Makers of small drones, and the assemblers who work for them, fix each plastic arm with eight M2.5 screws. Driven by hand, some are missed and some strip. They need a desktop gantry screwdriving robot that sorts and feeds its own screws, drives them to a set torque, and keeps driving while its one operator changes the work.

The arms are 224 mm long, 42 mm wide and 7 mm thick, weigh 35 g and come in both hands, with four screw holes at each end. Other products will follow, so fixtures must be exchangeable. The robot stands on a bench in a dry assembly room and is run from the front, one shift a day.

The maker is an ordinary builder of small automation, with machining, sheet-metal, welding and assembly shops, and with suppliers of castings, mouldings, extrusions, gears, heat treatment, coatings, electronics and pneumatics.

| Need | Target or limit |
|---|---|
| Robots a year | 200 |
| Travel of the driving point over the work | 500 mm across, 400 mm front to back, 100 mm vertical |
| Each fixture with its work | up to 8 kg |
| Speed | 800 mm/s level, 400 mm/s vertical |
| Repeatability | 0.05 mm |
| Screw | M2.5 x 8, head 4.5 mm, PH1, up to 0.5 N m |
| Pace | one screw every 4 s |
| Bench space in use, with all units | 1,200 wide, 850 deep, 950 mm high |
| Mass | at most 75 kg |
| Supply | 230 V, at most 700 W; air at 5 to 6 bar by 8 mm tube |
| Emergency stop | nothing drops; no restart before a reset |
| Electrics | EN 60204-1 |

The designer's answer:

**What eight screws an arm ask for**

Holes at one end of an arm lie about 16 mm apart, so most moves are short and the 4 s goes on the screw itself. Eight millimetres of 0.45 mm pitch is 18 turns, or 1.1 s at 1,000 rpm. The heaviest table load is 8 kg of fixture plus about 1 kg of table. At 5 m/s² that takes 9 x 5 = 45 N. The driver adds up to 136 N downward if its air cylinder ever presses solid: 121 N of air and about 15 N of its own weight.

**Loading while driving**

A moving bridge over a fixed bed would carry about 17 kg back and forth, by estimate, and would sweep over the operator's hands. I fix the bridge and move the work instead. Two tables, 270 mm apart, run front to back. One is reloaded at the front while the head works on the other. The bit stands 312 mm behind the fascia's nose. The table centres run from 132 to 532 mm, so every hole passes under it. The farthest hole is 139 + 42 + 9 = 190 mm from the middle, inside the 250 mm that X gives each way.

**Getting a screw under the bit**

The head could fetch each screw. From the far nest to the end of X is about 430 mm, or 0.7 s each way, so fetching would eat 1.4 s of every 4 s. Blowing screws through a hose costs the axes nothing. The hose bore is 5 mm: the 4.5 mm head passes, and a screw 8 mm long cannot turn over.

The screw enters the nose from the side, at 35 degrees. The drawn-up bit must therefore clear the inlet, and its point rests 33 mm above the meeting of the two bores. A separate 75 mm air stroke brings the bit down, while Z only sets the nose 4 mm above the work. Two sprung jaws hold the screw until its head wedges them apart on a 20 degree ramp. They are case-hardened 16MnCr5 at that end, because every screw rubs there.

**Pressing without crushing**

A 16 mm cylinder gives 201 mm² x 0.6 MPa = 121 N, too much for a PH1 recess in a plastic arm. The push rod therefore presses the driver through a spring with 16 mm of give, an estimated 13 to 23 N plus the driver's own weight of about 15 N. The bit ends 8 mm past the jaws. The spring has 13 mm taken up at the first thread and 5 mm at the seat, so it never goes solid.

The spindle is a 200 W servo of 0.64 N m, coupled directly to the chuck. A gear stage would only add play to a torque that is read from motor current.

**Three axes, two kinds of drive**

A screw of 10 mm lead would have to turn at 4,800 rpm for 800 mm/s. X and both tables therefore use a 15 mm belt on 20-tooth pulleys, 60 mm a turn, which needs 800 rpm. The table's 45 N is 45 x 0.00955 = 0.43 N m from a 1.9 N m closed-loop stepper. Z has only 100 mm to go and must hold its load, so it gets a 12 x 10 mm ball screw. About 3.2 kg hangs on it: 32 N x 10 mm / 2π = 0.05 N m against a 1 N m brake.

Each table runs on one 15 mm rail, 19 mm left of its middle, with the belt 18 mm to the right. Two rails with 32 mm blocks and a 22 mm belt loop would need 86 mm, and the 104 mm module's floor has 72 mm. The price is roll: 136 N at 74 mm and the 88 N load at 23 mm make 12 N m, or about 800 N across the 15 mm rail, shared by two blocks. Driving an arm's rear holes, 107 mm behind the table's middle, puts another 136 x (107 / 43 + 0.5) = 406 N on one of them. Each is rated 4.61 kN.

On X the bit stands 180 mm forward of the rail seats. There 121 N x 180 mm over rails 42 mm apart gives 519 N a rail, again on two blocks.

**Bridge and base**

The beam's top and bottom walls alone give 2 x 77 x 3 x 39.5² = 720,000 mm⁴. Over 628 mm, 121 N at mid-span bends it 0.013 mm. Twisting comes on top and is to be measured. The columns are 30 x 80 mm and stand outside the base, so the full width between the sides stays free for tables. Each sits on two dowels and four M5 screws in T-slots.

**Holding arms of both hands**

Each fixture has two acetal nests, which don't mark the arms, with locators round them. Only the front stop is handed. One swing clamp presses both arms; its pads meet the work half way down a 10 mm straight pull. The plates bolt to a table with an M4 grid at 20 mm, so other products get their own.

**Sorting screws**

A blade lifts screws from the hopper onto a slotted rail. A brush and a wiper throw off those that lie, and a vibrator walks the hanging ones to a cross shuttle. That passes one at a time to the hose. Rail and shuttle are nickel-plated C45.

**How 200 a year are made**

Long pieces with a shaped section are extruded in 6063: ten sections, as sides and columns each serve both hands when turned end for end. Extrusion isn't straight enough for rails, so every seat has 1 mm to mill off. The carriage, the saddles and most head pieces are milled from 6061. The Z hood, the feeder's walls and the screen's box and brackets are laser-cut, and bent where needed, which takes no tools of their own. Moulds for the acetal pieces would be wasted, since they change with the product. Motors, rails, belts, screw and pneumatics are bought, and so are the electrics, but for one interface board.

**Wiring, air and stop**

All electric leads and air tubes of the bridge pass one keyed connector at the left column's foot and rise inside that column. A drag chain takes those of Z and the head to the carriage, together with the screw hose, and a small chain takes air to each clamp. A 48 V, 500 W supply feeds the drives through a stop relay. It is not sized for all peaks together, as the axes stand while the spindle works. X and the tables have no brakes, and with their power cut at once they would coast to their buffers. Braking at 5 m/s² takes 0.8 / 5 = 0.16 s, so on a stop the relay has the controller brake them, and cuts the 48 V a fixed 0.3 s later. It drops the Z brake's power at once, and stays off until Reset is pressed. The ram's valve springs back and raises the bit. Six earth screws bond plate, rear panel, sides, deck and fascia.

**Order of assembly and service**

The base is framed first, then the table modules drop in with their motors. The electrical plate is wired on a bench and raised from below on the floor pan. The bridge is built aside, set on the columns and squared to the tables. The rear panel closes the base last, so taking it off reaches the bridge's plug. The table belts tighten by a bolt behind each front end plate, the X belt by one in the left end block, and the Z belt by sliding its motor.

**Check against the brief**

- Travel: met, 500 x 400 x 100 mm, with 1 to 2 mm left before the buffers at every end.
- Fixture load: met for 8 kg by the rail, with about 400 + 406 + 88 / 2 = 850 N on the worse block against 4.61 kN. Whether the motor still gives 0.43 N m at 800 rpm belongs to the speed test. The saddle is only 4 mm thick over the belt, so its bending must be worked out before release, and steel must replace the aluminium if it tilts the work too far.
- Speed: to be tested. Steppers lose torque with speed, and Z needs 2,400 rpm.
- Repeatability: to be tested. One encoder step is 60 / 4,000 = 0.015 mm, but belt stretch comes on top.
- Torque: met by the motor, 0.64 N m. Whether the bit stays in a PH1 recess at 0.5 N m, under only about 30 N of spring and weight, is to be tested. So is how closely the motor current holds the set torque.
- Pace: to be tested. Hole-to-hole move, stroke and driving take about 1.7 s, which leaves 2.3 s for the screw's flight. The feeder, too, has still to show that it sorts one every 4 s.
- Bench space: to be checked with guard and rod lock; without them about 1,090 wide, 745 deep and 847 mm high. Swung right back, the screen would reach about 930 mm deep, 80 mm too far, so a plate welded to the column's yoke stops its arm and keeps it to about 770 mm. Swung out to the left, the screen makes the width 1,120 mm.
- Mass: to be weighed with guard and rod lock; without them an estimated 65 kg.
- Supply: met. Motor supply at full load plus about 60 W of 24 V loads, at 90 % efficiency, draws 622 W. The regulator takes the 8 mm tube, and at 5 bar the ram still gives 100 N against the spring's 23 N.
- Emergency stop: the reset is met, and Z and the driver stay up while there is air. If the air fails too, the driver can sink through its 75 mm stroke, so there the target is missed. Before release the ram needs a rod lock that supply air holds open and a spring shuts; it must fit the 103 mm of height left, and its air has still to be led there, as the bridge's connector carries only the ram's two tubes. Whether the feeder's vented blade and the vented clamps' raised arms stay up is to be tested.
- EN 60204-1: to be tested.
- 200 a year: the processes suit it; not costed.

Three weak spots remain. The front is open, so the operator can't yet change the work safely while the robot drives, and that need is missed. Before release the robot itself needs a fixed guard round head and tables, a wall between the tables and a door before each. A table moves, its clamp closes, and the head comes over it, only while its own door is locked, so the other can be reloaded meanwhile; all this must fit the bench space and the 10 kg that are left. If the mains or the controller fails, X and the tables can still coast to their buffers. These are meant to stop them within 7 mm, which must be proved at full speed and load, and the doors need locks that stay shut without power. At the left end of X the hose passes only about 6 mm behind the screen, so the screen and its arm must move out to make room for the guard. The model still lacks the guard with its wall and locked doors, and the rod lock, and it still has the screen and its arm in the old place.

design.py (build123d, millimetres) builds the pieces and their assembly, and ends with product, the parts list, where each made piece names the folder of its shop programs. Its other words: bodies: what moves as one, the first standing still; joins: how the copies of a body hold; joints: a tree, each at 0 in the pose drawn; couples: gears, screws, belts and cables; springs: their two ends; cables: drawn only; order: each copy with the way it comes from, and how far; show: about six seconds of the product at work; slings: cloth or cord fast to two bodies; yearly: how many are made in a year; spec: the ratings, loads, sizes and flows of such a product; drives: what moves each axis; tools: tool points with their payload; unit: two parts of one bought reducer or screw. Part 1 of 6:

FILE: design.py
"""Desktop gantry screwdriving robot: two shuttle tables, a bridge with X and Z, a blow-fed servo driver, a screw feeder and a touch screen."""
import functools
import math

from build123d import *


CUT = Mode.SUBTRACT


def grid(us, vs):
    return [(u, v) for u in us for v in vs]


def both(size, middle=0):
    return (middle - size, middle + size)


def row(first, pitch, count):
    return [first + pitch * k for k in range(count)]


# ---- Stock sheet and threads
THIN, SHEET, STRONG, STIFF, STRAP, HEAVY, PLATE = 1.21, 1.52, 1.9, 2.28, 3.04, 4.76, 6.35
PITCH = {2: 0.4, 3: 0.5, 4: 0.7, 5: 0.8, 6: 1, 8: 1.25}
CLEARANCE = {3: 3.4, 4: 4.5, 5: 5.5, 6: 6.6, 8: 9}
COUNTERBORE = {3: 6.1, 4: 7.6, 5: 9.3, 6: 11}
CLINCH = {3: 4.2, 4: 5.4}  # holes for self-clinching nuts
LEAD_IN, PRESS, SLIP, BEARING_PRESS = 0.4, 0.02, 0.03, 0.012
DOWEL, DOWEL_L = 3, 12
SEAT_STOCK, DATUM_W = 1, 2.5  # what an extrusion has to spare under a rail, and the shoulder that milling leaves of it

# ---- Base: origin on the bench, under the middle of the fascia's nose
HALF_W, BASE_D, FOOT_H, DECK_Z = 310, 623, 10, 110
SIDE_T, WALL = 25, 3
INNER = HALF_W - SIDE_T
FASCIA_D, SLOPE_D, NOSE_Z, STEP_D = 50, 35, 42, 12
FASCIA_PORTS = [(41, 104), (6, 70), (6, 45), (18, 16)]
CORNER_T = 13
CORNER_SCREWS = [(43.5, 33), (43.5, 68)]
SLOT_Z = (26, 94)
SIDE_PORT_X, SIDE_PORT_Z = INNER + 6.5, (40, 80)
LEDGE_W, LEDGE_T, PAN_Z = 15, 5, 13
LEDGE_X = INNER - LEDGE_W / 2
CROSS, CROSS_Y = 20, (110, 310, 510)
CROSS_Z = DECK_Z - PLATE - CROSS
PAN_SCREW_Y = (80, 340, 600)
FOOT_X, FOOT_Y = INNER + 10, (90, 585)
MID_Z = (FOOT_H + DECK_Z) / 2
DECK_REAR = 604.5
ROCKER_Y, KEYPAD_SOCKET_Y, SOCKET_PITCH = 98, 147, 25
AIR_HOLE_Y = 365
START_X, RED_X, STOP_X = (-135, 135), (-54, 0, 54), 255
SLOPE = Pos(0, SLOPE_D / 2, DECK_Z - SLOPE_D / 2) * Rot(45, 0, 0)
INLET_X, FEEDER_SOCKET_X, FEEDER_AIR_X = 225, -200, -240
INLET_SCREWS = grid(both(20, INLET_X), [MID_Z])
FAN_SCREWS = grid(both(25), both(25, MID_Z))
PLATE_EARTH, PANEL_EARTH, SIDE_EARTH_Y, DECK_EARTH, FASCIA_EARTH = (55, 230), (262, 45), 570, (165, 470), (200, 34)
DECK_PORT_X, DECK_SOCKET_Y, DECK_AIR_Y = 265, 557, (577, 593)
REGULATOR = (-346, 432, 82)
REGULATOR_SCREWS = grid(both(12, REGULATOR[1]), SLOT_Z[1:])
KEYPAD = (260, 163, DECK_Z)

# ---- Electrical plate and the units on it: middle x, y, length, width, height
TRAY_Z = PAN_Z - SHEET + 8
TRAY_TOP = TRAY_Z + STRONG
TRAY_POSTS = grid((-255, 0, 255), (78, 522))
MOTOR_SUPPLY, LOGIC_SUPPLY = (-135, 452, 232, 81, 31), (-163, 330, 159, 97, 30)
AXIS_DRIVES = [(x, y, 118, 75, 34) for x, y in ((60, 470), (195, 470), (60, 380), (195, 380))]
SPINDLE_DRIVE, CONTROLLER = (180, 280, 140, 97, 33), (165, 150, 160, 100, 28)
STOP_RELAY, MAINS_FILTER, TERMINALS = (-22, 322, 90, 36, 32), (48, 280, 65, 45, 30), (-58, 250, 90, 30, 26)
VALVES = (-200, 210, 70, 60, 32)
UNITS = [MOTOR_SUPPLY, LOGIC_SUPPLY, *AXIS_DRIVES, SPINDLE_DRIVE, CONTROLLER, STOP_RELAY, MAINS_FILTER, TERMINALS, VALVES]
EAR, EAR_T = 8, 2


def ear_holes(x, y, l, w, h=0):
    return [(x + hand * (l + EAR) / 2, y + hand * (w / 2 - 8)) for hand in (-1, 1)]


UNIT_SCREWS = [hole for unit in UNITS for hole in ear_holes(*unit)]
BOARD_L, BOARD_W, BOARD_T, BOARD_AT = 120, 80, 1.6, (-30, 145)
BOARD_HOLES = grid(both(BOARD_L / 2 - 5), both(BOARD_W / 2 - 5))
BOARD_POSTS = [(BOARD_AT[0] + x, BOARD_AT[1] + y) for x, y in BOARD_HOLES]
BOARD_Z = TRAY_Z + 10

# ---- Bought drive parts
MOTOR_W, MOTOR_L, BRAKE_MOTOR_L, MOTOR_FLANGE, MOTOR_PILOT = 56.4, 96, 104, 5, 38.1
MOTOR_HOLES = grid(both(23.57), both(23.57))  # NEMA 23
BELT_PITCH, BELT_W, TEETH = 3, 15, 20  # HTD 3M
PITCH_R = BELT_PITCH * TEETH / (2 * math.pi)
BELT_LAND, BELT_BACK, BELT_TOOTH = 0.38, 0.86, 1.15
PULLEY_L, PULLEY_D, IDLER_RING_L = 18, 22, 5.8
IDLER_PIN, IDLER_PIN_L = 4.99, 26  # 5 g6: tight in the fork, a sliding fit in the bearings
FORK_W, FORK_H, FORK_GAP, FORK_BACK, FORK_BASE, FORK_NOSE = 24, 27, 19, 21, 8, 6
CLAMP_L, CLAMP_SCREWS = 30, both(10)
# miniature profile rails: rail width, height, hole pitch; block width, height, length, hole pitch across
RAIL_15, RAIL_12 = (15, 10, 40, 32, 16, 42, 25), (12, 8, 25, 27, 13, 45.4, 20)
BLOCK_PITCH, BLOCK_HOLES, RAIL_SINK = 43, 20, 4.5
SENSOR_H, X_SENSOR_H, SENSOR_SCREW, FLAG_L = 6, 8, 10, 11

# ---- Y module: origin on the deck, at the middle of the bed's front end
Y_SPACING, Y_FRONT = 270, 52
BED_L, BED_W, BED_FLOOR, BED_FLANGE, BED_INNER = 558, 100, 5, 11, 36
Y_COVER_W, Y_COVER_H = 104, 30
Y_COVER_T, SKIRT_T, SKIRT_Z = 1.6, 7, 19
Y_COVER_PORTS, BED_END_SCREWS = grid(both(48.3), [26]), grid(both(42), [5.5])
BED_SCREWS = grid(both(43), [y - Y_FRONT for y in CROSS_Y])
Y_RAIL_X, Y_RAIL_MID, Y_RAIL_L = -19, 280, 530
Y_LANE, Y_BELT_Z, Y_IDLER, Y_MOTOR = 18, 13.5, 37, 520
Y_MOTOR_SCREWS = [(Y_LANE + u, Y_MOTOR + v) for u, v in MOTOR_HOLES]
Y_STOP_T, Y_STOP_TOP, Y_STOP_Y, Y_STOP_SCREWS, Y_BUFFER_Z = 10, 26, (6, 553), both(29), 21
BUFFER_D, Y_BUFFER_L, X_BUFFER_L = 10, 20, 25  # they stop a loaded table or the carriage from full speed within 7 mm
Y_SENSOR_X, Y_WIRE_HOLE = 2, 438
Y_FIRST, Y_TRAVEL = 80, 400
Y_POSE = 184
SADDLE_L, SADDLE_TOP, SADDLE_ROOF, SADDLE_LOW = 70, 27, 23, 12.5
STRIKER_Y, STRIKER_W, FORK_ROOM = (43, 47), 22, 11
SADDLE_SEAT = BED_FLOOR + RAIL_15[4]
SADDLE_SCREWS = grid(both(RAIL_15[6] / 2, Y_RAIL_X), [c + v for c in both(BLOCK_PITCH / 2) for v in both(BLOCK_HOLES / 2)])
TABLE_W, TABLE_Z, TABLE_T = 130, 36, 10
TABLE_SCREWS = grid(both(59), both(24))
TABLE_GRID = grid(row(-50, 20, 6), row(-50, 20, 6))

# ---- Fixture: origin at the middle of its underside
FIXTURE_W, FIXTURE_L, FIXTURE_T, FIXTURE_OUT = 156, 244, 10, 4
FIXTURE_TOP = 2 * FIXTURE_T
SUB_SCREWS = grid(both(50, -FIXTURE_OUT), both(50))
FIXTURE_SCREWS = grid(both(72), both(116))
FIXTURE_DOWELS = [(0, -100), (0, 100)]
NEST_X, NEST_Z, WING_Z, NEST_TOP = both(42), 42, 62, 72
SHORT_POSTS, LONG_POSTS = grid(both(23), (-109, -70)), grid(both(25), [58])
POST_D = 10
LOCATOR_W, LOCATOR_H = 12, 8
STOP_Y, STOP_SCREWS = -112, [(18, 12.5), (25.5, 12.5)]
SIDE_LOCATORS, SIDE_LOCATOR_SCREWS = grid(both(13), [-5]), both(10)
END_LOCATORS = [(-16, 68), (14, 48), (25, 74)]
WORK_T, REAR_PIN = 7, (0, 119.45)  # the pin stands behind the arm's motor end
SWING_Y, SWING_TOP, SWING_ARM_Z, SWING_REACH, SWING_DROP = -13, 70, 96, 42, 10
PAD_L = SWING_ARM_Z - SWING_DROP / 2 - NEST_TOP - WORK_T  # the pads meet the work half way down the straight stroke
SWING_FLATS, SWING_KEY = 8, 2.5  # the rod's end sits in a groove of the arm
SWING_SCREWS = grid([0], both(19, SWING_Y))
TAB_Y, TAB_SCREWS = 114, grid([70], both(6, 88))
Y_CHAIN_X, Y_CHAIN_END, Y_CHAIN_LOOP, Y_CHAIN = 238, 476, 288, (12, 18, 16)  # height, width, pitch

# ---- Bridge: origin at the middle of the rails' seat
BEAM_Y, BEAM_Z = 492, 411
BEAM_HALF, BEAM_H, BEAM_LIP, BEAM_REAR = 314, 82, -14, 63
COLUMN_W, COLUMN_FRONT, COLUMN_WALL, COLUMN_PAD = 30, 475, 4, 8
COLUMN_X, BRIDGE_HALF, COLUMN_TOP = HALF_W + COLUMN_W / 2, HALF_W + COLUMN_W, BEAM_Z - BEAM_H / 2
COLUMN_PORTS, COLUMN_SCREWS = (-7, 23), grid((500, 536), SLOT_Z)
COLUMN_DOWELS = grid([500], both(13, MID_Z))  # the upper one sets the column's place; the lower stands in a slot and sets it plumb
DUCT_Y, DUCT_D = 532, 25
HARNESS_SCREWS = grid(both(20, DUCT_Y), [MID_Z])
BEAM_PORTS = grid([10], both(32)) + grid([55], both(33.5))
TROUGH, TROUGH_FLOOR, WEB_T = 13.5, 23.5, 5
X_RAIL_Z, X_RAIL_L, X_BELT_Y, X_PULLEY = both(21), 620, 10, 285
X_MOTOR_Y = TROUGH_FLOOR + WEB_T
X_MOTOR_SCREWS = [(X_PULLEY + u, v) for u, v in MOTOR_HOLES]
BLOCK_FRONT = -23.5
BLOCK_SEAM, SEAM_DEPTH, HOOK_HOLES = 44, 0.6, grid((22, 34), [32])
X_COVER_SCREWS = grid(both(335.5), (-21, 14))
CAP_SCREWS = [(333, -17), (333, 44)]
X_TRAVEL, X_POSE = 500, -15
X_FLAG_Z, X_BUFFER_Y = -46.5, -19
CARRIAGE_W, CARRIAGE_BACK, CARRIAGE_T, CARRIAGE_FRONT = 76, -RAIL_15[4], 6, -44
EARS_Z, EAR_H, Z_BODY_SCREW_X = (-47, 42.5), 10, both(31)
CARRIAGE_SCREWS = grid([c + u for c in both(BLOCK_PITCH / 2) for u in both(BLOCK_HOLES / 2)], [z + v for z in X_RAIL_Z for v in both(RAIL_15[6] / 2)])
X_CHAIN_Y, X_CHAIN_END, X_CHAIN_LOOP, X_CHAIN_R, X_CHAIN = 48, -205, 141, 59, (16, 38, 20)  # height, width, pitch
OUTLET_X, OUTLET_Y, OUTLET_SCREWS = (-272, -232), (30, 49), [(-280, 39), (-250, 20)]
CHAIN_SCREWS = (5, 13)

# ---- Z module: origin at the middle of the body's lower rear edge
Z_FOOT, Z_BODY_H, Z_BODY_D, Z_BACK = 345, 198, 38, 6
Z_BODY_SCREWS = grid(Z_BODY_SCREW_X, [BEAM_Z + z - Z_FOOT for z in EARS_Z])
Z_END_SCREWS = grid((-32, -10, 10, 32), [-Z_BACK / 2])
Z_RAIL_X, Z_RAIL_MID, Z_RAIL_L, Z_BLOCK = both(21), 87, 165, 132
SCREW_Y, LEAD, Z_TRAVEL = -29, 10, 100
Z_FOOT_T, Z_FRONT, Z_COVER_T, Z_COVER_W = 7, -46, 6, 52
Z_COVER_PORTS, Z_COVER_SCREWS = grid(both(21), [Z_FRONT - Z_COVER_T / 2]), grid(both(21), [207])
Z_TOP = Z_BODY_H + 22
BEARING_W, SHIM = 7, 0.3  # two 608 bearings under a shim
BEARING_SEAT = 2 * BEARING_W + SHIM
SLIDE_Z, SLIDE_SEAT, SLIDE_FRONT = (108, 180), -Z_BACK - RAIL_12[4], -59
SLIDE_SCREWS = grid([x + u for x in Z_RAIL_X for u in both(RAIL_12[6] / 2)], both(BLOCK_HOLES / 2, Z_BLOCK))
NUT_SCREWS = [(16 * math.cos(math.radians(a)), 16 * math.sin(math.radians(a))) for a in (0, 180, 225, 315)]
Z_MOTOR_Y, Z_BELT_Z = 34, Z_TOP + 17
Z_MOTOR_SCREWS = [(u, Z_MOTOR_Y + v) for u, v in MOTOR_HOLES]
Z_PLATE_SCREWS = grid(both(25), (-38, -14))
Z_BUFFERS, Z_BUFFER_L = grid(both(28), [SCREW_Y]), (7, 17)  # a pair below the slide and a pair above it
BAR_Y, BAR_SCREWS, SHELF_SCREWS = (63, 71), grid(both(12), [67]), grid(both(22), [67])
HOOD_TOP, HOOD_SCREWS = 253, [(-32, 203), (67, 203)]
Z_SENSOR, Z_TARGET_Y, X_CHAIN_TIP = 150, -14.5, -10

# ---- Head: origin at the foot of the head plate's front face
HEAD_Z, HEAD_T, HEAD_W, HEAD_H = 356, 8, 82, 244
HEAD_HOLES = grid(both(36), row(82, 22, 5))
HEAD_SCREWS = grid(both(36), (104, 148))
BIT_Y, CYLINDER, STROKE, CUSHION = -69, (30, -23), 75, 16
BRACKET_HOLES = grid(both(6.5, CYLINDER[0]), row(201, 10, 4))  # the lower rows are for a shorter driver
BRACKET_SCREWS, BRACKET_T = [(x, z) for x, z in BRACKET_HOLES if z > 220], 8
HEAD_RAIL_MID, HEAD_RAIL_L, HEAD_BLOCK = 125.5, 175, 146
SHELF_Z, SHELF_T, RUNNER_T = 112, 8, 12
SHELF_TOP = SHELF_Z + SHELF_T
RUNNER_SCREWS = grid(both(RAIL_12[6] / 2), both(BLOCK_HOLES / 2, HEAD_BLOCK))
RUNNER_FOOT, RUNNER_DOWELS = (grid(both(x), [-RAIL_12[4] - RUNNER_T / 2]) for x in (5.5, 12.5))
RAIL_PINS, RAIL_PIN_L = grid([-(RAIL_12[0] + DOWEL) / 2], both(62.5, HEAD_RAIL_MID)), 10  # the rail is pushed against them
DRIVER_W, ADAPTER_T, SLEEVE_L, LID_T, SPIGOT_D = 68, 8, 92, 5, 30
SERVO_Z = SHELF_TOP + ADAPTER_T
SLEEVE_PORTS, SERVO_HOLES = grid(both(29.6), both(29.6)), grid(both(24.75), both(24.75))  # 60 mm servo flange, 70 bolt circle
CHUCK_Z, CHUCK_L, CHUCK_SEAT, CHUCK_SCREW, BIT_SCREW, BIT_SEAT = 76, 46, 25, 28, 11, 17
ROD_SLEEVE_Z, ROD_SLEEVE_L = 177, 26
PORTS_Z = (13, 126)
ARM_T, ARM_W, ARM_SCREWS, ARM_DOWELS = 12, 20, [(0, HEAD_T / 2)], grid(both(7), [HEAD_T / 2])
PINCH_SLIT, PINCH_SCREW, PINCH_END = 1.7, (BIT_Y + 15, -ARM_T / 2), BIT_Y + 38
NOSE_END, NOSE_W, NOSE_D, NOSE_CORE, NOSE_BORE, TIP_Z = -40, 15, 22, 4, 5, -69
INLET_ANGLE, INLET_Z, INLET_SEAT, INLET_L, TUBE_SEAT = 35, -35, 11, 22, 6.1
BRANCH_L, BRANCH_W = 21, 9
JAW_W, JAW_PIVOT, JAW_PIN, JAW_SPRING_Z, JAW_TAIL = 8, (7.5, -31), 2.5, -24, 7

# ---- Screen: origin at the middle of the box's face
SCREEN = Pos(-455, 205, 379) * Rot(-27, 0, 0)
SCREEN_TILT, BOX_W, BOX_H, BOX_D = 27, 280, 204, 60
WINDOW_W, WINDOW_H = 192, 138  # cut-out of a 7 inch panel
BOX_SCREWS = grid([BOX_D - 12], both(92))
CLIPS_X = both(60)
YOKE_Z, YOKE_W, YOKE_SCREWS = (308, 382), 30, grid(both(8, 500), (326, 362))
ROOT, ELBOW = (-356, 500), (-455, 296)
TILT_SCREWS = grid([0], (-26, 20))
PIVOT_D, ARM_BAR_T, ARM_BAR_H, ARM_BAR_Z = 12, 6, 17, (322, 368)
ARM_L = math.dist(ROOT, ELBOW) - PIVOT_D
SCREEN_HOLE_Z = sum(ARM_BAR_Z) / 2

# ---- Feeder: origin under the middle of its front
FEEDER_FOOT = 38
FEEDER = Pos(-632, 249, 8) * Rot(0, 0, 3.5)
CASE_W, CASE_D, CASE_Z, CASE_TOP, CASE_R = 190, 296, 30, 217, 97
CASE_IN, SILL = CASE_W / 2 - THIN, CASE_TOP - CASE_R
FLOOR_TOP = CASE_Z + STRONG
CASE_SCREWS, FEEDER_FEET = grid((52, 262), [40]), grid(both(78), (20, 278))
HOOD_HALF, HOOD_T, HOOD_R, HOOD_REAR = 80, 2, 93, 112
LID_X, LID_FRONT, LID_REAR = (-HOOD_HALF, -9), 150, 262
LID_MID = sum(LID_X) / 2
HOOD_HINGES, LID_HINGES = grid(both(44), [HOOD_REAR]), grid(both(18, LID_MID), [LID_REAR])
HINGE_HOLES, HINGE_LEAF, HINGE_T = both(7), 8, 2.5
KNOB_Z = 128
DISPLAY, PLUGS, KNOCKOUTS = (-22, 81), grid((62, 79), [101]), grid([45], row(56, 22.5, 3))
TRACK_TOP, TRACK_H, TRACK_X, TRACK_Y, TRACK_SLOT = 132, 22, (-3, 4), (53, 269), 3
ROOF_Z = TRACK_TOP + 2.5  # hanging heads pass under roof, brush and wiper; lying screws don't
TRACK_SCREWS, STRIP_SCREWS, FIBRE = grid((100, 140), [115]), grid((63, 250), [115]), (63, 128)
HOPPER_Y, HOPPER_LOW, HOPPER_HIGH, WEIR_X, BLADE_T = (76, 270), 96, 140, -1.7, 6
BLADE_GAP, BLADE_FRONT = 0.8, 132  # the blade delivers only behind wiper and brush
WEIR_TOP, TRACK_ROOM = TRACK_TOP - TRACK_H - BLADE_GAP, TRACK_X[0] - BLADE_GAP
WIPER_Y, RETURN_Z, RETURN_SLOPE, RETURN_L = (113, 116, 131), 128.5, 35, 66
BLADE_X = WEIR_X - SHEET - BLADE_GAP - BLADE_T / 2
BLADE_Z, LIFT, LIFTER = 46, 40, (28, 185)
LIFTER_TOP, LIFTER_SCREWS = 122, both(12, 185)
BULKHEAD_SCREWS, BULKHEAD_FOOT = (-60, -20), 11
SHAKER_SCREWS = grid([16], (90, 158))
GATE_LEDGE, GATE_TOP = TRACK_TOP - 0.5, 139
GATE_X, GATE_Y, GATE_Z, SHUTTLE_Y, SHUTTLE_Z, SHIFT = (-42, 28), (22, 52), (108, GATE_LEDGE - THIN), (30, 42), 123, 10
GATE_SCREWS, GATE_FOOT = [(-34, 26), (20, 26), (-34, 47), (20, 47)], grid((9, 21), [36])
GATE_CYLINDER, GATE_CYLINDER_SCREWS = (36, 127), [(26, 119), (47, 119)]
STAND_X, STAND_SCREWS = (-2, 28), grid((4, 22), (28, 46))
BRUSH_D, BRUSH_X = 44, (-32, 3)
BRUSH = (100, ROOF_Z + BRUSH_D / 2)
BRUSH_SCREWS = grid(BRUSH[:1], both(19, BRUSH[1]))
FULL_SENSOR = (18, 158)
FEEDER_CONTROL, FEEDER_VALVES = (64, 115, 44, 120, 166), (36, 245, 70, 60, 32)
CONTROL_SCREWS = grid([64], both(65, 115))
FEEDER_VALVE_SCREWS = ear_holes(*FEEDER_VALVES)
BULKHEAD_FEET = grid(BULKHEAD_SCREWS, (HOPPER_Y[0] - BULKHEAD_FOOT, HOPPER_Y[1] + BULKHEAD_FOOT))
FLOOR_SCREWS = BULKHEAD_FEET + SHAKER_SCREWS + CONTROL_SCREWS + FEEDER_VALVE_SCREWS
HOSE_WAY, FEEDER_WAYS = (-50, 50), [(40, 44), (60, 70)]

# ---- Where the modules stand
Y_MODULES = [Pos(hand * Y_SPACING / 2, Y_FRONT, DECK_Z) for hand in (-1, 1)]
SADDLES = [module * Pos(0, Y_POSE, 0) for module in Y_MODULES]
FIXTURES = [saddle * Pos(hand * FIXTURE_OUT, 0, TABLE_Z + TABLE_T) for saddle, hand in zip(SADDLES, (-1, 1))]
NESTS = [(fixture * Pos(x, 0, 0), hand) for fixture, hand in zip(FIXTURES, (1, -1)) for x in NEST_X]
BASE, BEAM = Pos(0, 0, 0), Pos(0, BEAM_Y, BEAM_Z)
CARRIAGE = BEAM * Pos(X_POSE, 0, 0)
Z_MODULE = Pos(X_POSE, BEAM_Y + CARRIAGE_FRONT, Z_FOOT)
HEAD = Z_MODULE * Pos(0, SLIDE_FRONT - HEAD_T, HEAD_Z - Z_FOOT)
BIT = HEAD * Pos(0, BIT_Y, 0)
RAM = HEAD * Pos(*CYLINDER, HEAD_H + 5)
INLET = Pos(0, 0, INLET_Z) * Rot(0, -INLET_ANGLE, 0)
RING = Pos(-136, 331, 559) * Rot(-48, 0, 0) * Rot(0, 12, 0) * Rot(0, 0, -135)
# belt drives: origin at the driving pulley's middle, x toward the other pulley, z away from the motor
Y_DRIVES = [module * Pos(Y_LANE, Y_MOTOR, Y_BELT_Z) * Rot(0, 0, -90) for module in Y_MODULES]
X_DRIVE = BEAM * Pos(X_PULLEY, X_BELT_Y, 0) * Rot(90, 0, 0) * Rot(0, 0, 180)
Z_DRIVE = Z_MODULE * Pos(0, Z_MOTOR_Y, Z_BELT_Z) * Rot(0, 0, -90)
Y_SPAN, X_SPAN, Z_SPAN = Y_MOTOR - Y_IDLER, 2 * X_PULLEY, Z_MOTOR_Y - SCREW_Y
IDLERS = [drive * Pos(Y_SPAN, 0, 0) for drive in Y_DRIVES] + [X_DRIVE * Pos(X_SPAN, 0, 0)]
MOTORS = [drive * Pos(0, 0, -Y_BELT_Z) for drive in Y_DRIVES] + [X_DRIVE * Pos(0, 0, X_BELT_Y - X_MOTOR_Y)]
PULLEYS = [*Y_DRIVES, X_DRIVE, Z_DRIVE, Z_DRIVE * Pos(Z_SPAN, 0, 0)]


# ======== Features. A way is "+X" to "-Z"; a point (u, v) across it is (y, z), (x, z) or (x, y).

HOLE_TABLE = []  # every hole of the pieces built so far, as on a drawing


def along(way):
    return Vector(*[(axis == way[1]) * (1 if way[0] == "+" else -1) for axis in "XYZ"])


def point(axis, level, uv):
    return Vector(*uv[:"XYZ".index(axis)], level, *uv["XYZ".index(axis):])


def facing(way, level, uv):
    """The place at (u, v) on that level whose z points that way."""
    return Plane(point(way[1], level, uv), x_dir=(0, 1, 0) if way[1] == "X" else (1, 0, 0), z_dir=along(way)).location


def plane(axis, level):
    return {"X": Plane.YZ.offset(level), "Y": Plane.XZ.offset(-level), "Z": Plane.XY.offset(level)}[axis]


def outline(corners):
    """A sketch through corners (u, v) or (u, v, radius)."""
    turn = sum(a[0] * b[1] - a[1] * b[0] for a, b in zip(corners, corners[1:] + corners[:1]))
    with BuildSketch() as sketch:
        Polygon(*[c[:2] for c in (corners if turn > 0 else corners[::-1])], align=None)
        for u, v, r in [c for c in corners if len(c) > 2 and c[2]]:
            fillet(sketch.vertices().sort_by_distance((u, v, 0))[0], r)
    return sketch.sketch


def oblong(us, vs, r=0):
    return [(us[0], vs[0], r), (us[1], vs[0], r), (us[1], vs[1], r), (us[0], vs[1], r)]


def mirrored(half):
    """An outline that is symmetric about u = 0, from its right half."""
    return half + [(-c[0], *c[1:]) for c in half[::-1]]


def chamfered(w, h, c):
    return mirrored([(w / 2 - c, -h / 2), (w / 2, c - h / 2), (w / 2, h / 2 - c), (w / 2 - c, h / 2)])


def strip(line, t, r=None):
    """The section of a sheet that is bent along the line and lies on its right; r is the inner radius, unless a corner gives one."""
    ways = [(Vector(*b[:2]) - Vector(*a[:2])).normalized() for a, b in zip(line, line[1:])]
    near, far = [], []
    for k, corner in enumerate(line):
        a, b = ways[max(k - 1, 0)], ways[min(k, len(ways) - 1)]
        shift = Vector(a.Y + b.Y, -a.X - b.X) * (t / (1 + a.dot(b)))
        inner = corner[2] if len(corner) > 2 else r or t
        radii = (0, 0) if k in (0, len(ways)) else (inner + t, inner) if a.cross(b).Z < 0 else (inner, inner + t)
        near.append((*corner[:2], radii[0]))
        far.append((corner[0] + shift.X, corner[1] + shift.Y, radii[1]))
    return near + far[::-1]


def prism(axis, section, span, mode=Mode.ADD):
    """Extrudes a sketch, or the outline through corners, over a span of that axis."""
    sketch = outline(section) if isinstance(section, list) else section
    extrude(plane(axis, min(span)) * sketch, amount=max(span) - min(span), dir=along("+" + axis), mode=mode)


def block(xs, ys, zs, r=0, mode=Mode.ADD):
    prism("Z", oblong(xs, ys, r), zs, mode)


def rounds(axis, points, d, span, mode=Mode.ADD):
    add([Solid.make_cylinder(d / 2, max(span) - min(span), Plane(facing("+" + axis, min(span), uv))) for uv in points], mode=mode)


def hexagon(across, span, mode=Mode.ADD):
    r = across / math.sqrt(3)
    prism("Z", [(r * math.cos(k * math.pi / 3), r * math.sin(k * math.pi / 3)) for k in range(6)], span, mode)


def turned(profile):
    """The solid that a profile (radius, z) sweeps about z."""
    with BuildPart() as body:
        with BuildSketch(Plane.XZ):
            add(outline(profile))
        revolve(axis=Axis.Z)
    return body.part


def cut_holes(profile, places):
    cutter = turned([(0, 0), *profile])
    add([cutter.moved(place) for place in places], mode=CUT)


def sink(way, level, points, profile, frame, **sizes):
    places = [frame * facing(way, level, uv) for uv in points]
    cut_holes(profile, places)
    plain = dict(counterbore=None, countersink=None, fit=False, flat=False)
    HOLE_TABLE.extend({"at": place.position, "way": Plane(place).z_dir, **plain, **sizes} for place in places)


def engrave(axis, sketch, level):
    prism(axis, sketch, (level, level + 0.3), CUT)


def drill_point(d):
    return d / 2 / math.tan(math.radians(59))


def drill(way, level, points, d, depth, blind=False, counterbore=None, countersink=None, fit=False, flat=False, frame=BASE):
    """Holes that start on the level and run that way. counterbore: (diameter, depth); fit: reamed or bored; flat: with a flat floor."""
    mouth = [(d / 2, 0)]
    if counterbore:
        mouth = [(counterbore[0] / 2, 0), (counterbore[0] / 2, counterbore[1]), (d / 2, counterbore[1])]
    elif countersink:
        mouth = [(countersink / 2, 0), (d / 2, (countersink - d) / 2)]
    end = [(d / 2, depth), (0, depth + (drill_point(d) if blind and not flat else 0))]
    sink(way, level, points, mouth + end, frame, d=d, depth=depth, blind=blind or flat, counterbore=counterbore, countersink=countersink, fit=fit, flat=flat)


def seat(way, level, points, d, depth, flat=False):
    """A reamed or bored hole with a lead-in."""
    drill(way, level, points, d, depth, countersink=d + 2 * LEAD_IN, fit=True, flat=flat)


def clear(way, level, points, thread, depth, sunk=0, cone=False, frame=BASE):
    """Clearance holes for screws, counterbored so deep or countersunk."""
    drill(way, level, points, CLEARANCE[thread], depth, counterbore=sunk and (COUNTERBORE[thread], sunk), countersink=cone and 2.24 * thread, frame=frame)


def tap(way, level, points, d, depth, through=False, ported=False, pitch=None, frame=BASE):
    """Tapped holes; ported: in a screw port that the extrusion has already."""
    pitch = pitch or PITCH[d]
    core, drilled = d - pitch, depth + 3 * pitch
    end = [(0, depth)] if through or ported else [(core / 2, depth), (core / 2, drilled), (0, drilled + drill_point(core))]
    sink(way, level, points, [(d / 2, 0), (d / 2, depth), *end], frame, d=core, depth=depth if through else drilled, blind=not through, tap=d, pitch=pitch, threaded=depth)


def clinch(way, level, points, thread, depth):
    drill(way, level, points, CLINCH[thread], depth)


def dowel_holes(way, level, points):
    """Blind and reamed tight, for half a dowel's length."""
    drill(way, level, points, DOWEL - PRESS, DOWEL_L / 2 + 1, blind=True, countersink=DOWEL + LEAD_IN, fit=True)


def rail_holes(rail, middle, length):
    count = int((length - 10) // rail[2]) + 1
    return row(middle - rail[2] * (count - 1) / 2, rail[2], count)


# ======== Base

def side_section(hand):
    """Hollow extrusion with two T-slots outside, two ledges inside and two screw ports."""
    def put(corners):
        return outline([(hand * (INNER + c[0]), *c[1:]) for c in corners])

    with BuildSketch() as section:
        add(put(oblong((0, SIDE_T), (FOOT_H, DECK_Z), 1)))
        for top in (PAN_Z + LEDGE_T, CROSS_Z):
            add(put(oblong((-LEDGE_W, 0), (top - LEDGE_T, top))))
        add(put(oblong((WALL, SIDE_T - WALL), (FOOT_H + LEDGE_T, DECK_Z - WALL), 1)), mode=CUT)
        for z in SLOT_Z:
            add(put(oblong((15.5, SIDE_T), both(8, z))))
            add(put(oblong((18, 23), both(5.5, z))), mode=CUT)
            add(put(oblong((23, SIDE_T), both(3.1, z))), mode=CUT)
        for z in SIDE_PORT_Z:
            add(put(oblong((0, SIDE_T), both(WALL / 2, z))))
        with Locations(*grid([hand * SIDE_PORT_X], SIDE_PORT_Z)):
            Circle(4.5)
            Circle(2.1, mode=CUT)
    return section.sketch


def side(hand):
    inward, outward = ("-X", "+X")[::hand]
    with BuildPart() as profile:
        prism("Y", side_section(hand), (FASCIA_D, BASE_D))
        for way, end in (("+Y", FASCIA_D), ("-Y", BASE_D)):
            tap(way, end, grid([hand * SIDE_PORT_X], SIDE_PORT_Z), 5, 14, ported=True)
        tap("-Z", CROSS_Z, grid([hand * LEDGE_X], CROSS_Y), 5, LEDGE_T, through=True)
        tap("+Z", PAN_Z, grid([hand * LEDGE_X], PAN_SCREW_Y), 4, LEDGE_T, through=True)
        tap("+Z", FOOT_H, grid([hand * FOOT_X], FOOT_Y), 5, LEDGE_T, through=True)
        tap("-Z", CROSS_Z, [(hand * LEDGE_X, SIDE_EARTH_Y)], 4, LEDGE_T, through=True)
        seat(inward, hand * HALF_W, COLUMN_DOWELS, 5 - PRESS, WALL)
        if hand > 0:  # mains switch, with a window behind it for its receptacles, and keypad socket
            prism("X", oblong(both(6.5, ROCKER_Y), both(14.25, MID_Z), 1.7), (HALF_W - WALL, HALF_W), CUT)
            prism("X", oblong(both(9.5, KEYPAD_SOCKET_Y), both(5.5, MID_Z), 1.7), (HALF_W - WALL, HALF_W), CUT)
            tap(inward, HALF_W, grid(both(SOCKET_PITCH / 2, KEYPAD_SOCKET_Y), [MID_Z]), 3, WALL, through=True)
            prism("X", oblong(both(11, ROCKER_Y), both(15, MID_Z), 3.3), (INNER, INNER + WALL), CUT)
            drill(outward, INNER, [(KEYPAD_SOCKET_Y, MID_Z)], 20, WALL)
        else:  # ways for the air supply and the bridge's cables
            drill(inward, -HALF_W, [(AIR_HOLE_Y, MID_Z)], 12, SIDE_T)
            drill(inward, -HALF_W, [(DUCT_Y, MID_Z)], DUCT_D, SIDE_T)
            tap(outward, -INNER, HARNESS_SCREWS, 3, WALL, through=True)
    return profile.part


def make_right_side():
    return side(1)


def make_left_side():
    return side(-1)


def make_cross_member():
    with BuildPart() as bar:
        block(both(INNER - 1), both(CROSS / 2), (0, CROSS))
        clear("-Z", CROSS, grid(both(LEDGE_X), [0]), 5, CROSS, sunk=9)
        tap("-Z", CROSS, grid([c + x for c in both(Y_SPACING / 2) for x in both(BED_SCREWS[0][0])], [0]), 5, 11)
    return bar.part


def corner_block(hand):  # ties fascia and cap to a side
    with BuildPart() as corner:
        block((hand * INNER, hand * HALF_W), (FASCIA_D - CORNER_T, FASCIA_D), (24, 92))
        clear("+Y", FASCIA_D - CORNER_T, grid([hand * SIDE_PORT_X], SIDE_PORT_Z), 5, CORNER_T, sunk=5.5)
        tap("-X" if hand > 0 else "+X", hand * HALF_W, CORNER_SCREWS, 4, 9)
    return corner.part


def make_right_corner():
    return corner_block(1)


def make_left_corner():
    return corner_block(-1)


FASCIA_LINE = [(FASCIA_D, FOOT_H), (STEP_D, FOOT_H), (STEP_D, NOSE_Z - STEP_D), (0, NOSE_Z), (0, DECK_Z - SLOPE_D), (SLOPE_D, DECK_Z), (FASCIA_D, DECK_Z)]


def fascia_section():
    with BuildSketch() as section:
        add(outline([c[:2] for c in strip(FASCIA_LINE, WALL)]))
        with Locations(*FASCIA_PORTS):
            Circle(4)
            Circle(1.65, mode=CUT)
    return section.sketch


def make_fascia():
    with BuildPart() as fascia:
        prism("X", fascia_section(), both(HALF_W))
        drill("-Z", 0, grid(START_X + RED_X, [0]), 19.5, WALL, frame=SLOPE)
        drill("-Z", 0, [(STOP_X, 0)], 22.5, WALL, frame=SLOPE)
        clear("+Z", FOOT_H, [FASCIA_EARTH], 4, WALL)
        for way, end in (("+X", -HALF_W), ("-X", HALF_W)):
            tap(way, end, FASCIA_PORTS, 4, 9, ported=True)
    return fascia.part


def make_fascia_cap():
    with BuildPart() as cap:
        prism("X", [(*c, 1) for c in FASCIA_LINE], both(SHEET / 2))
        clear("-X", SHEET / 2, FASCIA_PORTS + CORNER_SCREWS, 4, SHEET)
    return cap.part


def make_deck():
    with BuildPart() as deck:
        block(both(INNER - 0.3), (FASCIA_D + 0.3, DECK_REAR), (-PLATE, 0))
        for hand in (-1, 1):
            x = hand * Y_SPACING / 2
            block(both(31, x + Y_LANE), (Y_FRONT + Y_MOTOR - 31, DECK_REAR + 9), (-PLATE, 0), 3, CUT)  # for a Y motor
            clear("-Z", 0, [(x + u, Y_FRONT + v) for u, v in BED_SCREWS], 5, PLATE)
            drill("-Z", 0, [(x + Y_SENSOR_X, Y_FRONT + Y_WIRE_HOLE)], 12, PLATE)
            drill("-Z", 0, grid([hand * DECK_PORT_X], DECK_AIR_Y), 8.2, PLATE)
            drill("-Z", 0, [(hand * DECK_PORT_X, DECK_SOCKET_Y)], 12.2, PLATE)
            tap("-Z", 0, [(hand * Y_CHAIN_X, Y_CHAIN_END - s) for s in CHAIN_SCREWS], 3, PLATE, through=True)
        tap("+Z", -PLATE, [DECK_EARTH], 4, PLATE, through=True)
    return deck.part


def make_rear_panel():
    flange = INNER - 1
    with BuildPart() as panel:
        prism("X", strip([(DECK_REAR + 0.5 - BASE_D, DECK_Z), (STRONG, DECK_Z), (STRONG, FOOT_H)], STRONG), both(flange - 2))
        for hand in (-1, 1):
            block((hand * (flange - 2), hand * HALF_W), (0, STRONG), (FOOT_H, DECK_Z - 6))
            block((hand * (flange + 1), hand * HALF_W), (0, STRONG), (DECK_Z - 6, DECK_Z))
        prism("Y", oblong(both(13.75, INLET_X), both(16, MID_Z), 2), (0, STRONG), CUT)  # IEC 60320 C14 inlet
        for k in range(-3, 4):  # grille of the fan
            prism("Y", oblong(both(2, 7 * k), both(math.sqrt(28**2 - (7.4 * k) ** 2), MID_Z), 1.9), (0, STRONG), CUT)
        clear("-Y", STRONG, grid(both(SIDE_PORT_X), SIDE_PORT_Z), 5, STRONG)
        clear("-Y", STRONG, FAN_SCREWS + [PANEL_EARTH], 4, STRONG)
        drill("-Y", STRONG, [(FEEDER_SOCKET_X, MID_Z)], 16.2, STRONG)
        drill("-Y", STRONG, [(FEEDER_AIR_X, MID_Z)], 10.2, STRONG)
        clinch("-Y", STRONG, INLET_SCREWS, 3, STRONG)
    return panel.part


def make_floor_pan():
    with BuildPart() as pan:
        block(both(INNER - 1), (FASCIA_D + 1, BASE_D - 1), (0, SHEET), 2)
        for x in row(-220, 40, 12):  # air inlets
            block(both(14, x), (60, 65), (0, SHEET), 2.4, CUT)
        clear("-Z", SHEET, grid(both(LEDGE_X), PAN_SCREW_Y), 4, SHEET)
        drill("-Z", SHEET, TRAY_POSTS, 7.1, SHEET)
    return pan.part


def make_electrical_plate():
    with BuildPart() as plate:
        block(both(265), (70, 530), (0, STRONG), 4)
        clear("-Z", STRONG, TRAY_POSTS, 4, STRONG)
        drill("-Z", STRONG, BOARD_POSTS, 4.2, STRONG)
        clinch("-Z", STRONG, UNIT_SCREWS + [PLATE_EARTH], 4, STRONG)
    return plate.part


def make_interface_board():
    with BuildPart() as board:
        block(both(BOARD_L / 2), both(BOARD_W / 2), (0, BOARD_T))
        drill("-Z", BOARD_T, BOARD_HOLES, 3.2, BOARD_T)
    return board.part


def make_regulator_bracket():
    reach = -HALF_W - REGULATOR[0]
    with BuildPart() as bracket:
        prism("Y", strip([(reach, 20), (reach, -STRONG), (-20, -STRONG)], STRONG), both(20))
        drill("-Z", 0, [(0, 0)], 26.5, STRONG)
        clear("+X", reach - STRONG, [(y - REGULATOR[1], z - REGULATOR[2]) for y, z in REGULATOR_SCREWS], 5, STRONG)
    return bracket.part


# ======== Belt drives

def make_idler_fork():
    """Holds the idler's pin; a bolt draws it back to tighten the belt."""
    with BuildPart() as fork:
        block((-FORK_NOSE, FORK_BACK), both(FORK_W / 2), both(FORK_H / 2))
        prism("Y", oblong((-20, FORK_BACK - FORK_BASE), both(FORK_GAP / 2), 3.3), both(FORK_W / 2), CUT)
        prism("Y", [(-FORK_NOSE, -FORK_GAP / 2 - 0.6), (1.5 - FORK_NOSE, -FORK_GAP / 2), (1.5 - FORK_NOSE, FORK_GAP / 2), (-FORK_NOSE, FORK_GAP / 2 + 0.6)], both(FORK_W / 2), CUT)  # lead-in
        seat("-Z", FORK_H / 2, [(0, 0)], round(IDLER_PIN - PRESS, 2), FORK_H)
        tap("-X", FORK_BACK, [(0, 0)], 4, FORK_BASE, through=True)
    return fork.part


BELT_SLOT = (PITCH_R - BELT_LAND - 0.03, PITCH_R + BELT_BACK + 0.03)
BELT_SLOT_DEPTH = BELT_W + 0.2


def belt_clamp(height):
    """Both ends of the belt lie in a slot, their teeth in a row of holes."""
    with BuildPart() as clamp:
        block(both(CLAMP_L / 2), (-4.5, 13), (0, min(height, 19)))
        block(both(CLAMP_L / 2), both(4.5), (0, height))
        drill("+Z", 0, grid(row(-13.5, BELT_PITCH, 10), [BELT_SLOT[0] - 0.2]), 2, BELT_SLOT_DEPTH, flat=True)
        block(both(CLAMP_L / 2), BELT_SLOT, (0, BELT_SLOT_DEPTH), mode=CUT)
        tap("-Z", height, grid(CLAMP_SCREWS, [0]), 3, 7)
    return clamp.part


def make_y_belt_clamp():
    return belt_clamp(SADDLE_ROOF - Y_BELT_Z + BELT_W / 2)


def make_x_belt_clamp():
    return belt_clamp(X_BELT_Y + BELT_W / 2 - CARRIAGE_BACK)


def make_home_flag():
    with BuildPart() as flag:
        add(turned([(0, 0), (2.7, 0), (3, 0.3), (3, FLAG_L - 0.3), (2.7, FLAG_L), (0, FLAG_L)]))
        tap("-Z", FLAG_L, [(0, 0)], 3, FLAG_L, through=True)
    return flag.part


# ======== Y modules

Y_SEAT = both(RAIL_15[0] / 2, Y_RAIL_X)


def bed_section():
    with BuildSketch() as section:
        add(outline(mirrored([(BED_W / 2, 0), (BED_W / 2, BED_FLANGE, 1), (BED_INNER, BED_FLANGE, 0.5), (BED_INNER, BED_FLOOR, 0.5)])))
        add(outline(oblong((Y_SEAT[0] - DATUM_W, Y_SEAT[1]), (0, BED_FLOOR + SEAT_STOCK))))
    return section.sketch


def make_y_bed():
    with BuildPart() as bed:
        prism("Y", bed_section(), (0, BED_L))
        block(Y_SEAT, (0, BED_L), (BED_FLOOR, BED_FLANGE), mode=CUT)  # the rail's milled seat; its shoulder ends with the rail
        for ys in ((0, Y_RAIL_MID - Y_RAIL_L / 2), (Y_RAIL_MID + Y_RAIL_L / 2, BED_L)):
            block((Y_SEAT[0] - DATUM_W, Y_SEAT[1]), ys, (BED_FLOOR, BED_FLANGE), mode=CUT)
        block(both(FORK_W / 2 + 0.2, Y_LANE), (Y_IDLER - FORK_BACK - 4, Y_IDLER + FORK_NOSE + 7), (0, BED_FLOOR), 3.3, CUT)  # guides the idler fork
        rounds("Z", [(Y_LANE, Y_MOTOR)], MOTOR_PILOT + 0.1, (0, BED_FLANGE), CUT)
        clear("-Z", BED_FLANGE, BED_SCREWS, 5, BED_FLANGE, sunk=5.5)
        tap("-Z", BED_FLOOR, grid([Y_RAIL_X], rail_holes(RAIL_15, Y_RAIL_MID, Y_RAIL_L)) + [(Y_SENSOR_X, Y_FIRST + Y_TRAVEL - SENSOR_SCREW)], 3, BED_FLOOR, through=True)
        tap("-Z", BED_FLOOR, grid(Y_STOP_SCREWS, Y_STOP_Y) + Y_MOTOR_SCREWS[:2], 4, BED_FLOOR, through=True)
        tap("-Z", BED_FLANGE, Y_MOTOR_SCREWS[2:], 4, BED_FLANGE, through=True)
        drill("-Z", BED_FLOOR, [(Y_SENSOR_X, Y_WIRE_HOLE)], 12, BED_FLOOR)
        for way, end in (("+Y", 0), ("-Y", BED_L)):
            tap(way, end, BED_END_SCREWS, 4, 8)
    return bed.part


def y_cover_section():
    half = Y_COVER_W / 2
    with BuildSketch() as section:
        add(outline(mirrored([(half - SKIRT_T, Y_COVER_H - Y_COVER_T, 0.5), (half - SKIRT_T, SKIRT_Z, 0.5), (half, SKIRT_Z, 0.5), (half, Y_COVER_H, 2.5)])))
        with Locations(*Y_COVER_PORTS):
            Circle(1.25, mode=CUT)
    return section.sketch


def make_y_cover():
    with BuildPart() as cover:
        prism("Y", y_cover_section(), (0, BED_L))
        for way, end in (("+Y", 0), ("-Y", BED_L)):
            tap(way, end, Y_COVER_PORTS, 3, 9, ported=True)
    return cover.part


def make_y_end_plate():
    with BuildPart() as plate:
        prism("Y", oblong(both(Y_COVER_W / 2), (0, Y_COVER_H), 2), (0, SHEET))
        clear("+Y", 0, Y_COVER_PORTS, 3, SHEET)
        clear("+Y", 0, BED_END_SCREWS, 4, SHEET)
    return plate.part

def make_y_stop_block():  # carries a buffer and the belt's tension bolt
    with BuildPart() as stop:
        block(both(BED_INNER - 1), both(Y_STOP_T / 2), (BED_FLOOR, Y_STOP_TOP))
        clear("-Z", Y_STOP_TOP, grid(Y_STOP_SCREWS, [0]), 4, Y_STOP_TOP - BED_FLOOR, sunk=5)
        clear("+Y", -Y_STOP_T / 2, [(Y_LANE, Y_BELT_Z)], 4, Y_STOP_T, sunk=4.5)
        tap("+Y", -Y_STOP_T / 2, [(Y_RAIL_X, Y_BUFFER_Z)], 4, Y_STOP_T, through=True)
    return stop.part


def make_y_saddle():
    """Its wings dip under the cover's skirts and rise to the table. A striker reaches past each rail block to meet the buffer."""
    half, end, (lip, tip) = TABLE_W / 2, SADDLE_L / 2, STRIKER_Y
    left, right = both(STRIKER_W / 2, Y_RAIL_X)
    striker = [(left, -end, 3.3), (left, -tip, 1), (right, -tip, 1), (right, -end, 3.3)]
    near, far = both(FORK_W / 2 + 1.5, Y_LANE)
    notch = [(near, -end), (near, FORK_ROOM - end, 3.3), (far, FORK_ROOM - end, 3.3), (far, -end)]  # passes the idler fork
    with BuildPart() as saddle:
        prism("Z", [(-half, -end), *striker, *notch, (half, -end), (half, end), *[(x, -y, r) for x, y, r in striker[::-1]], (-half, end)], (SADDLE_LOW, TABLE_Z))
        block(both(53.5), both(tip), (SADDLE_TOP, TABLE_Z), mode=CUT)
        for hand in (-1, 1):
            block((hand * 44, hand * 53.5), both(end), (SKIRT_Z - 1.5, TABLE_Z), mode=CUT)
        block(both(39.5), both(tip), (SADDLE_LOW, BED_FLOOR + RAIL_15[1] + 0.5), mode=CUT)
        block(both(39.5), both(lip), (SADDLE_LOW, SADDLE_SEAT), mode=CUT)
        block((Y_RAIL_X + RAIL_15[3] / 2, 39.5), both(end), (SADDLE_LOW, SADDLE_ROOF), mode=CUT)  # over the belt
        clear("-Z", SADDLE_TOP, SADDLE_SCREWS, 3, SADDLE_TOP - SADDLE_SEAT, sunk=3.3)
        clear("-Z", SADDLE_TOP, grid([Y_LANE], CLAMP_SCREWS) + [(Y_SENSOR_X, 0)], 3, SADDLE_TOP - SADDLE_ROOF, cone=True)
        tap("-Z", TABLE_Z, TABLE_SCREWS, 5, 10)
    return saddle.part


def make_table():
    with BuildPart() as table:
        prism("Z", chamfered(TABLE_W, TABLE_W, 3), (0, TABLE_T))
        clear("-Z", TABLE_T, TABLE_SCREWS, 5, TABLE_T, sunk=5.5)
        tap("-Z", TABLE_T, TABLE_GRID, 4, TABLE_T, through=True)
    return table.part


# ======== Fixtures

def make_sub_plate():
    with BuildPart() as plate:
        block(both(FIXTURE_W / 2), both(FIXTURE_L / 2), (0, FIXTURE_T), 5)
        clear("-Z", FIXTURE_T, SUB_SCREWS, 4, FIXTURE_T, sunk=4.5)
        tap("-Z", FIXTURE_T, FIXTURE_SCREWS, 4, FIXTURE_T, through=True)
        seat("-Z", FIXTURE_T, FIXTURE_DOWELS, 6 - PRESS, FIXTURE_T)
    return plate.part


def make_fixture_plate():
    with BuildPart() as plate:
        block(both(FIXTURE_W / 2), both(FIXTURE_L / 2), (FIXTURE_T, FIXTURE_TOP), 5)
        clear("-Z", FIXTURE_TOP, FIXTURE_SCREWS, 4, FIXTURE_T, sunk=4.5)
        tap("-Z", FIXTURE_TOP, [(x + u, v) for x in NEST_X for u, v in SHORT_POSTS + LONG_POSTS] + SWING_SCREWS + mirrored(TAB_SCREWS), 4, FIXTURE_T, through=True)
        drill("-Z", FIXTURE_TOP, FIXTURE_DOWELS, 6.2, FIXTURE_T)
    return plate.part


def nest_post(top):
    with BuildPart() as post:
        r, h = POST_D / 2, top - FIXTURE_TOP
        add(turned([(0, 0), (r - 0.3, 0), (r, 0.3), (r, h - 0.3), (r - 0.3, h), (0, h)]))
        clear("-Z", h, [(0, 0)], 4, h)
    return post.part


def make_short_post():
    return nest_post(NEST_Z)


def make_long_post():
    return nest_post(WING_Z)


def make_nest():
    """Carries one drone arm, of either hand."""
    with BuildPart() as nest:
        prism("Z", mirrored([(30, -118, 3), (30, -62, 3), (9, -62, 5), (9, -26, 5), (21, -26, 3), (21, 38, 5), (32, 38, 3), (32, 104, 6), (16, 125, 6)]), (NEST_Z, NEST_TOP))
        block(both(40), (28, 130), (NEST_Z, WING_Z), mode=CUT)
        block(both(15), (-103, -78), (NEST_TOP - 3, NEST_TOP), 6, CUT)  # room for the arm's root
        block(both(13), (87, 111), (NEST_TOP - 3, NEST_TOP), 5, CUT)  # room for the points of the motor's screws
        seat("-Z", NEST_TOP, [REAR_PIN], 4 - SLIP, NEST_TOP - WING_Z)
        clear("-Z", NEST_TOP, SHORT_POSTS, 4, NEST_TOP - NEST_Z, sunk=20)
        clear("-Z", NEST_TOP, LONG_POSTS, 4, NEST_TOP - WING_Z, sunk=4.5)
        tap("-Z", NEST_TOP, mirrored([(x, STOP_Y + y) for x, y in STOP_SCREWS]) + [(x, y + v) for x, y in SIDE_LOCATORS for v in SIDE_LOCATOR_SCREWS], 3, 9)
        tap("-Z", NEST_TOP, [(hand * x, y) for x, y in END_LOCATORS for hand in (-1, 1)], 3, NEST_TOP - WING_Z, through=True)
    return nest.part


def front_stop(hand):
    with BuildPart() as stop:
        block(both(14), (-4, 6), (0, 12), 1.5)
        ear = [(9, 1), (18.5, 1, 1.5), (18.5, 7.5, 1.7), (30, 7.5, 1.5), (30, 17.5, 1.5), (13, 17.5, 1.5), (13, 6, 1.7), (9, 6)]
        prism("Z", [(hand * x, *rest) for x, *rest in ear], (0, LOCATOR_H))
        clear("-Z", LOCATOR_H, [(hand * x, y) for x, y in STOP_SCREWS], 3, LOCATOR_H, sunk=3.5)
    return stop.part


def make_left_stop():
    return front_stop(-1)


def make_right_stop():
    return front_stop(1)


def locator(length, screws):
    with BuildPart() as piece:
        block(both(LOCATOR_W / 2), both(length / 2), (0, LOCATOR_H), 2)
        clear("-Z", LOCATOR_H, grid([0], screws), 3, LOCATOR_H, sunk=3.5)
    return piece.part


def make_side_locator():
    return locator(40, SIDE_LOCATOR_SCREWS)


def make_end_locator():
    return locator(18, [0])


def make_clamp_arm():
    with BuildPart() as arm:
        prism("Z", mirrored([(5, -SWING_REACH - 5, 3), (7, 0, 30), (5, SWING_REACH + 5, 3)]), (0, 10))
        block(both(SWING_FLATS / 2 + 0.06), both(9), (0, SWING_KEY), 3.3, CUT)
        clear("-Z", 10, [(0, 0)], 5, 10 - SWING_KEY)
        tap("-Z", 10, grid([0], both(SWING_REACH)), 4, 10, through=True)
    return arm.part


TAB_REACH = Y_CHAIN_X - Y_SPACING / 2 - FIXTURE_OUT
TAB_CHAIN_SCREWS = grid([TAB_REACH], both((CHAIN_SCREWS[1] - CHAIN_SCREWS[0]) / 2, TAB_Y))


def make_chain_tab():
    with BuildPart() as tab:
        near, far = both(9.5, TAB_REACH)
        corners = [(63, 76), (near, 76), (near, TAB_Y - 10), (far, TAB_Y - 10), (far, TAB_Y + 10), (76.5, TAB_Y + 10), (76.5, 100), (63, 100)]
        prism("Z", [(*corner, 3) for corner in corners], both(STRAP / 2))
        clear("-Z", STRAP / 2, TAB_SCREWS, 4, STRAP)
        tap("-Z", STRAP / 2, TAB_CHAIN_SCREWS, 3, STRAP, through=True)
    return tab.part


# ======== Bridge

def column_section(hand):
    """About the column's own middle line; its rear cell is the cable duct."""
    front, rear = COLUMN_FRONT - BEAM_Y, BEAM_REAR
    with BuildSketch() as section:
        add(outline(oblong(both(COLUMN_W / 2), (front, rear), 2)))
        add(outline(oblong(both(COLUMN_W / 2 - COLUMN_WALL), (front + WALL, rear - WALL), 1)), mode=CUT)
        for y in COLUMN_PORTS:
            add(outline(oblong(both(COLUMN_W / 2), both(WALL / 2, y))))
        add(outline(oblong((hand * (COLUMN_W / 2 - COLUMN_PAD), hand * COLUMN_W / 2), COLUMN_PORTS)))  # takes the screen arm's screws
        with Locations(*grid([0], COLUMN_PORTS)):
            Circle(5.5)
            Circle(2.5, mode=CUT)
        with Locations(*grid([-hand * COLUMN_W / 2], (front + 13, rear - 6))):  # lines on the inner face
            Rectangle(2.4, 2, mode=CUT)
    return section.sketch
